We supply laboratories that measure fluorescence in liquid samples, and they want a cell they can wash and reuse for years. We need a fluorescence cuvette: a square, open-topped cell with four clear windows, so that light enters one side and the glow is read at 90°. It will also be used in absorbance photometers.

1. It must drop into standard sprung holders. Their pockets are 12.65 to 13.0 mm square and up to 35 mm deep. Leave at least 0.05 mm of play in the tightest, and at least 8 mm standing out to grip.
2. The beam is centred 8.5, 15 or 20 mm above the pocket's floor and is up to 6 mm tall. Users put the cell in any way round.
3. The light path through the liquid is 10 mm in both directions, within 0.02 mm.
4. It holds 3.5 mL with at least 7 mm left below the rim. A 2.5 mL sample must cover the highest beam. The instrument's lid closes 50 mm above the pocket's floor.
5. Empty, it passes at least 70% of the light at 200 nm, and it works up to 1,000 nm. It must add no measurable glow of its own.
6. It withstands water, ethanol, acetone, a short rinse in bleach, autoclaving at 121 °C and dry storage at -70 °C.
7. Users blow cells dry with an air line, so it must bear 2.5 bar inside. It must also bear a careless 80 N push down on one side of the rim.
8. We expect to sell 20,000 a year. This is a premium product: accuracy and long life come before cost.
9. The maker is a precision optics workshop. Its polishing machines work flat surfaces only, and skilled bench time is short, so no cell may need its surfaces corrected by hand.

## Design

**What the holder and the light leave open**

The outside and the inside are nearly fixed before I start. The liquid must be 10 mm across both ways, and the tightest pocket is 12.65 mm. I give the outside a limit of ±0.05 mm, which the shop can hold when it finishes the cell as a whole. A 1.3 mm wall would make the cell 12.6 mm wide, or 12.65 mm at the top limit, with no play at all. A 1.25 mm wall makes it 12.5 mm, and the largest cell still has 0.10 mm of play.

Height comes from the sample. The bore is 10 x 10 mm, so each millilitre stands 10 mm deep and 3.5 mL needs 35 mm. Adding 7 mm of freeboard and a 1.25 mm base gives 43.25 mm as the least height, and the lid allows 50 mm. I choose 45 mm. The bore is then 43.75 mm deep, and 10 mm stands out of the deepest pocket. Going taller would make a narrow cell easier to knock over.

**Which glass**

Transmission at 200 nm and resistance to acetone rule out the clear moulding plastics, and ordinary borosilicate glass is already dark at that wavelength. I choose quartz glass, in a synthetic far-UV grade, because the impurities in cheaper grades can glow. At 200 nm its refractive index is about 1.55, so each face reflects 4.7%. Four faces in an empty cell pass 0.953⁴, or about 82%, before the small loss inside the glass.

**How to get polished faces inside a 10 mm bore**

One piece would have no seams, which is attractive. But a bore 10 mm square and 43.75 mm deep can't be reached by a flat lap, whether it is cut from a block or drawn as tube. A drawn tube also has rounded corners and wavy walls. So I build the cell from flat plates and finish every wetted face before it is closed in.

That makes five plates: four windows and a base. The corners can be arranged in several ways.

- Mitred corners need eight accurate sloping edges, and they slide when pressed together.
- Four identical windows, each overlapping the next in a pinwheel, would save a part number. But neither light path would then be set by a single polished size, and the seams would face two ways, so one weight couldn't press them all.
- Two narrow windows between two wide ones put all four seams in parallel planes. The narrow windows' width is the light path in one direction, and one weight on top loads every seam.

I take the third. The wide windows are 12.5 x 43.75 x 1.25 mm and the narrow ones 10 x 43.75 x 1.25 mm.

The base could sit inside the bore or under it. Inside, it would have to match four walls at once with almost no gap. Under it, there is one flat joint, and a push on the rim passes straight down through wall and base to the floor. The base is therefore 12.5 x 12.5 x 1.25 mm.

**Seams with nothing in them**

Around 215 mm of seam line faces the sample: four uprights of 43.75 mm and 40 mm round the base. Glue there would meet acetone and could glow, and a glass frit would be a second wetted material. I join the plates by heat alone. They are wrung together, so that the polished faces pull into contact, and they bond in the furnace near 1,145 °C without melting.

Nothing fills a gap, so flatness decides everything. Wringing closes about 0.7 µm. I hold wetted faces and seam edges flat within 0.2 µm over any 12.5 mm, so two faces are at worst 0.4 µm apart. In the upright seams, a squareness error of 15 arc seconds opens 0.09 µm across the 1.25 mm land. A difference of 0.5 µm between the two narrow windows, which stand 11.25 mm apart, adds about 0.06 µm.

The feet of four separate windows would never end in one plane that closely. So the tube is fired first and its foot is then polished as one face. The base goes on in a second firing. Two firings cost furnace time, and I accept that for a sound bottom seam.

**Strength of the walls**

I set the leak test at 3 bar, above the 2.5 bar asked. Treating the tube as a square frame 11.25 mm between wall centres, the corner moment is 0.3 x 11.25² / 12 = 3.16 N·mm per mm. On a 1.25 mm wall that is 12.1 MPa, and direct tension adds 1.2 MPa, so about 13 MPa. I allow a third of the glass's 50 MPa, or 17 MPa. A 1.0 mm wall would reach about 20 MPa, so the walls can't be thinned that far.

For the rim I take 100 N on one wide window. About 14 mm² of flat rim remains inside the bevels, so the stress is 7 MPa, in compression. Centred on the wall, the push acts 5.6 mm from the cell's axis and the flat of the underside reaches 6.05 mm, so it doesn't tip the cell.

**Edges**

The outer upright edges are bevelled 0.3 mm to clear the pocket's corners, and the bevels run on through the base. The underside has a 0.2 mm bevel as a lead-in. The rim's outer edge is broken by 0.1 mm, where fingers hold the cell. Rim and bevels stay matt, as no measuring light crosses them. Edges at the seams stay sharp, since a bevel there would leave a crevice in the bore.

**Making 20,000 a year**

The only bought material is 1.5 mm quartz glass sheet. Plates are diced from it, then ground and polished on both faces at once to 1.30 mm, which leaves 0.05 mm on the outside for the final polish. The narrow windows have their long edges ground in waxed stacks and polished to 10.00 mm. Neighbours in a stack come out alike and are used as a pair. The base starts 0.2 mm over size on each side, so it needs no accurate placing.

Assembly runs as follows:

1. Lay one wide window down, wetted face up.
2. Lower both narrow windows onto it, held by their outer faces on two vacuum fences. The fences are set 10.00 mm plus both measured thicknesses apart, which fixes the second light path with nothing in the bore.
3. Add the second wide window, press the seams into contact, and gauge both paths. A tube that is off can still be parted and wrung again.
4. Fire and anneal the tube, then grind and polish its foot.
5. Wring the tube onto the base, then fire and anneal again.
6. Grind the outside flush, cut the rim and bevels, and polish the sides and underside.

Finishing the outside last removes any step at the seams, on flat laps and without hand correction.

**Check against the brief**

1. Holder: met. Play is at least 0.10 mm, and at least 9.8 mm stands out.
2. Beam: met. The lowest beam's edge is 5.5 mm above the floor and the base is 1.25 mm thick. All four sides are clear.
3. Path: designed to ±0.01 mm both ways. Any movement in firing is to be tested, and every finished cell is gauged.
4. Volume and height: met. Freeboard is about 8.5 mm at worst. A 2.5 mL sample stands 26.25 mm above the floor, and the highest beam ends at 23 mm. The tallest cell is 45.2 mm.
5. Light: about 82% at 200 nm by calculation, and the glass stays clear past 1,000 nm. Transmission and background glow are to be tested.
6. Liquids and temperature: the glass suits them all. Autoclave cycles, with slow cooling, are to be tested.
7. Loads: about 11 MPa at 2.5 bar, within my limit. The sharp inside corners raise this locally, so every cell is leak-tested at 3 bar. The 80 N push is met, at 7 MPa or less where a hand spreads it along one wall.
8. Volume, cost and life: the processes suit 20,000 a year; not costed. Years of reuse aren't shown yet: cells are to be washed and blown dry repeatedly, then checked for cracks and etching, before release.
9. Workshop: met. Every polished surface is flat and open to a lap when it is worked.

The weak spots remain those of thin glass. Knocks and ultrasonic baths can crack it, as can a sample that freezes inside, and long soaks in alkali etch the polish. Empty, its centre of mass is 21.5 mm up over a 6.05 mm half-width, so it tips at about 16° and belongs in a rack.

design.py (build123d, millimetres) builds the pieces and their assembly, and ends with product, the parts list, where each made piece names the folder of its shop programs. Its other words: bodies: what moves as one, the first standing still; joins: how the copies of a body hold; order: each copy with the way it comes from, and how far; yearly: how many are made in a year; spec: the ratings, loads, sizes and flows of such a product; tolerances: datums, sizes and fits that matter, by piece.

FILE: design.py
"""Quartz fluorescence cuvette: five polished plates, fused into one cell with four clear windows."""
from build123d import *


PATH = 10                 # light path, both ways
WALL = 1.25               # windows and base
HEIGHT = 45
BEVEL = 0.3               # upright edges
FOOT_BEVEL = 0.2          # lead-in round the underside
RIM_BEVEL = 0.1           # breaks the rim's outer edge, where fingers hold the cell
WIDTH = PATH + 2 * WALL   # standard cuvette, for a sprung holder of 12.65 to 13
DEPTH = HEIGHT - WALL     # the windows stand on the base, the narrow pair between the wide pair

PATH_LIMIT = 0.01         # plus or minus, as are the next two
WALL_LIMIT = 0.02
WIDTH_LIMIT = 0.05        # leaves 0.1 of play in the tightest holder
# Ra in microns; flatness in mm, over any length of one WIDTH. Wringing pulls a plate across a gap of 0.0007.
WRUNG = {"place": PATH_LIMIT / 2, "ra": 0.001, "flatness": 0.0002}   # wetted faces and seam edges
CLEAR = {"ra": 0.01, "flatness": 0.001}                              # the outside

# Each plate lies on its outer face, z = 0, with its wetted face up; a window's +y end is the matt rim.


def make_wide_window():
    """Carries two of the cell's four upright bevels."""
    with BuildPart() as window:
        with BuildSketch():
            Rectangle(WIDTH, DEPTH)
        extrude(amount=WALL)
        rim = window.edges().group_by(Axis.Y)[-1]
        chamfer(rim.sort_by(Axis.Z)[:-1], RIM_BEVEL)
        with BuildSketch(Plane.XZ) as section:
            Rectangle(WIDTH, WALL, align=(Align.CENTER, Align.MIN))
            chamfer(section.vertices().group_by(Axis.Y)[0], BEVEL)
        extrude(amount=DEPTH / 2, both=True, mode=Mode.INTERSECT)
    return window.part


def make_narrow_window():
    """Its width is the light path. The fused edges stay square, so that the seams leave no crevice."""
    with BuildPart() as window:
        with BuildSketch():
            Rectangle(PATH, DEPTH)
        extrude(amount=WALL)
        rim = window.edges().group_by(Axis.Y)[-1]
        chamfer(rim.sort_by(Axis.Z)[0], RIM_BEVEL)
    return window.part


def make_base():
    """Closes the tube, and is the stop on the holder's floor."""
    with BuildPart() as base:
        with BuildSketch():
            Rectangle(WIDTH, WIDTH)
        extrude(amount=WALL)
        chamfer(base.edges().group_by(Axis.Z)[0], FOOT_BEVEL)
        with BuildSketch() as outline:  # the upright bevels run on through the base
            Rectangle(WIDTH, WIDTH)
            chamfer(outline.vertices(), BEVEL)
        extrude(amount=WALL, mode=Mode.INTERSECT)
    return base.part


def limits(width, length, *edges):
    """A plate's limits, from its wetted face and two edges; each of edges is (x, y, its limits).
    The rim has only the general limit, and is gauged as the cell's height."""
    return {"general": "ISO 2768-fH", "datums": [[0, 0, WALL], [-width / 2, 0, WALL / 2], [0, -length / 2, WALL / 2]],
            "features": [{"at": [0, 0, WALL], **WRUNG}, {"at": [0, 0, 0], "place": WALL_LIMIT, **CLEAR},
                         *[{"at": [x, y, WALL / 2], **held} for x, y, held in edges]]}


if __name__ == "__main__":
    wide, narrow = make_wide_window(), make_narrow_window()
    upright = Pos(0, WIDTH / 2, WALL + DEPTH / 2) * Rot(90, 0, 0)
    assembly = Compound(children=[
        Location() * make_base(),  # Base-1
        *[Rot(0, 0, turn) * upright * wide for turn in (0, 180)],  # Wide window
        *[Rot(0, 0, turn) * upright * narrow for turn in (90, 270)],  # Narrow window
    ])

WIDE = ["Wide window-1", "Wide window-2"]
NARROW = ["Narrow window-1", "Narrow window-2"]
PLATES = ["Base-1", *WIDE, *NARROW]
PINCH = {"grip": WIDE[1], "at": [0, -WIDTH / 2, HEIGHT - 4]}   # fingers stay above the beam
FOOT = (0, -DEPTH / 2, WRUNG)             # held across all four windows at once, on the fused tube
FLUSH = {"place": WIDTH_LIMIT, **CLEAR}   # an edge that is part of the cell's outside

product = {
    "name": "Quartz fluorescence cuvette",
    "yearly": 20000,
    # The grade is synthetic far-UV fused silica, and the rim and bevels are matt
    "pieces": {
        "Base": {"folder": "base", "material": "quartz glass", "finish": "clear"},
        "Wide window": {"folder": "wide_window", "material": "quartz glass", "finish": "clear"},
        "Narrow window": {"folder": "narrow_window", "material": "quartz glass", "finish": "clear"},
    },
    "bodies": {"cell": PLATES},
    # The seams are wrung together and bond in the furnace, with no melt, bead, glue or frit: first the tube, then the base
    "joins": [*[[w, n, "weld"] for w in WIDE for n in NARROW], *[[w, "Base-1", "weld"] for w in WIDE + NARROW]],
    "order": [
        # Two vacuum fences hold the narrow windows by their outer faces, PATH and both measured thicknesses apart,
        # and so set the second path with nothing in the bore. Both paths are gauged before firing
        {"group": "tube", "steps": [
            {"put": [WIDE[0]]},
            {"put": NARROW, "from": [0, -1, 0], "travel": 20},
            {"put": [WIDE[1]], "from": [0, -1, 0], "travel": 20}]},
        # The tube is fired, and its foot ground and polished as one face, before it meets the base.
        {"put": ["Base-1"]},
        {"put": ["@tube"], "from": [0, 0, 1], "travel": 20},
    ],
    # A cell's two narrow windows are alike in width within 0.0005, with their seam edges square within 15 arc seconds.
    # Each finished cell: both paths within PATH_LIMIT, windows parallel within 3 arc minutes, no fringe in a seam, no leak at its rating.
    "tolerances": {
        "Narrow window": limits(PATH, DEPTH, FOOT, (-PATH / 2, 0, WRUNG), (PATH / 2, 0, WRUNG)),
        "Wide window": limits(WIDTH, DEPTH, FOOT, (WIDTH / 2, 0, FLUSH)),
        "Base": limits(WIDTH, WIDTH, (WIDTH / 2, 0, FLUSH), (0, WIDTH / 2, FLUSH)),
    },
    "spec": {
        "size": [WIDTH, WIDTH, HEIGHT],
        "grams": 5.8,
        "mates": [["Wide window-1", "cuvette"]],  # the holder takes all four windows and the base
        "wetted": PLATES,
        "meets": ["water", "ethanol", "acetone", "bleach", "autoclave"],  # bleach only as a short rinse
        "range_c": [-80, 121],  # of the cell itself: a sample that freezes can crack it
        # A hand's full press on the rim, and the rating of all five plates and their seams; in use the cell is open
        "loads": [{"in": "Base-1", "bar": 3}, {"on": WIDE[1], "newtons": 100, "way": [0, 0, -1], "at": [0, -(PATH + WALL) / 2, HEIGHT]}],
        # The holder and its springs belong to the instrument. Travels are in mm; pouring is in degrees of tilt.
        "acts": [
            {"act": "lift", "mate": "bench", "from": 0, "to": 50, **PINCH, "by": ["weight"],
             "curve": [[0, 0], [0.5, 0.06], [50, 0.06]], "source": "worked"},
            # The cell is held still, and the tissue moves
            {"act": "wipe a window", "mate": "lens tissue", "from": 0, "to": 35, **PINCH, "by": ["drag of the tissue"],
             "curve": [[0, 0], [1, 1], [3, 0.7], [35, 0.7]], "source": "estimated"},
            {"act": "put into holder", "mate": "cuvette holder", "from": 30, "to": 0, **PINCH, "by": ["friction of the holder's springs"],
             "curve": [[30, -0.09], [24, -0.09], [22, 2.5], [20, 1.5], [0.2, 1.5], [0, 3]], "source": "estimated"},
            {"act": "take from holder", "mate": "cuvette holder", "from": 0, "to": 30, **PINCH, "by": ["friction of the holder's springs"],
             "curve": [[0, 0], [0.2, 2], [1, 1.7], [20, 1.7], [24, 0.09], [30, 0.09]], "source": "estimated"},
            {"act": "pour out", "mate": "waste beaker", "from": 0, "to": 150, **PINCH, "by": ["weight of the cell and its sample"],
             "curve": [[0, 0.09], [60, 0.09], [100, 0.06], [150, 0.06]], "source": "worked"},
        ],
    },
}
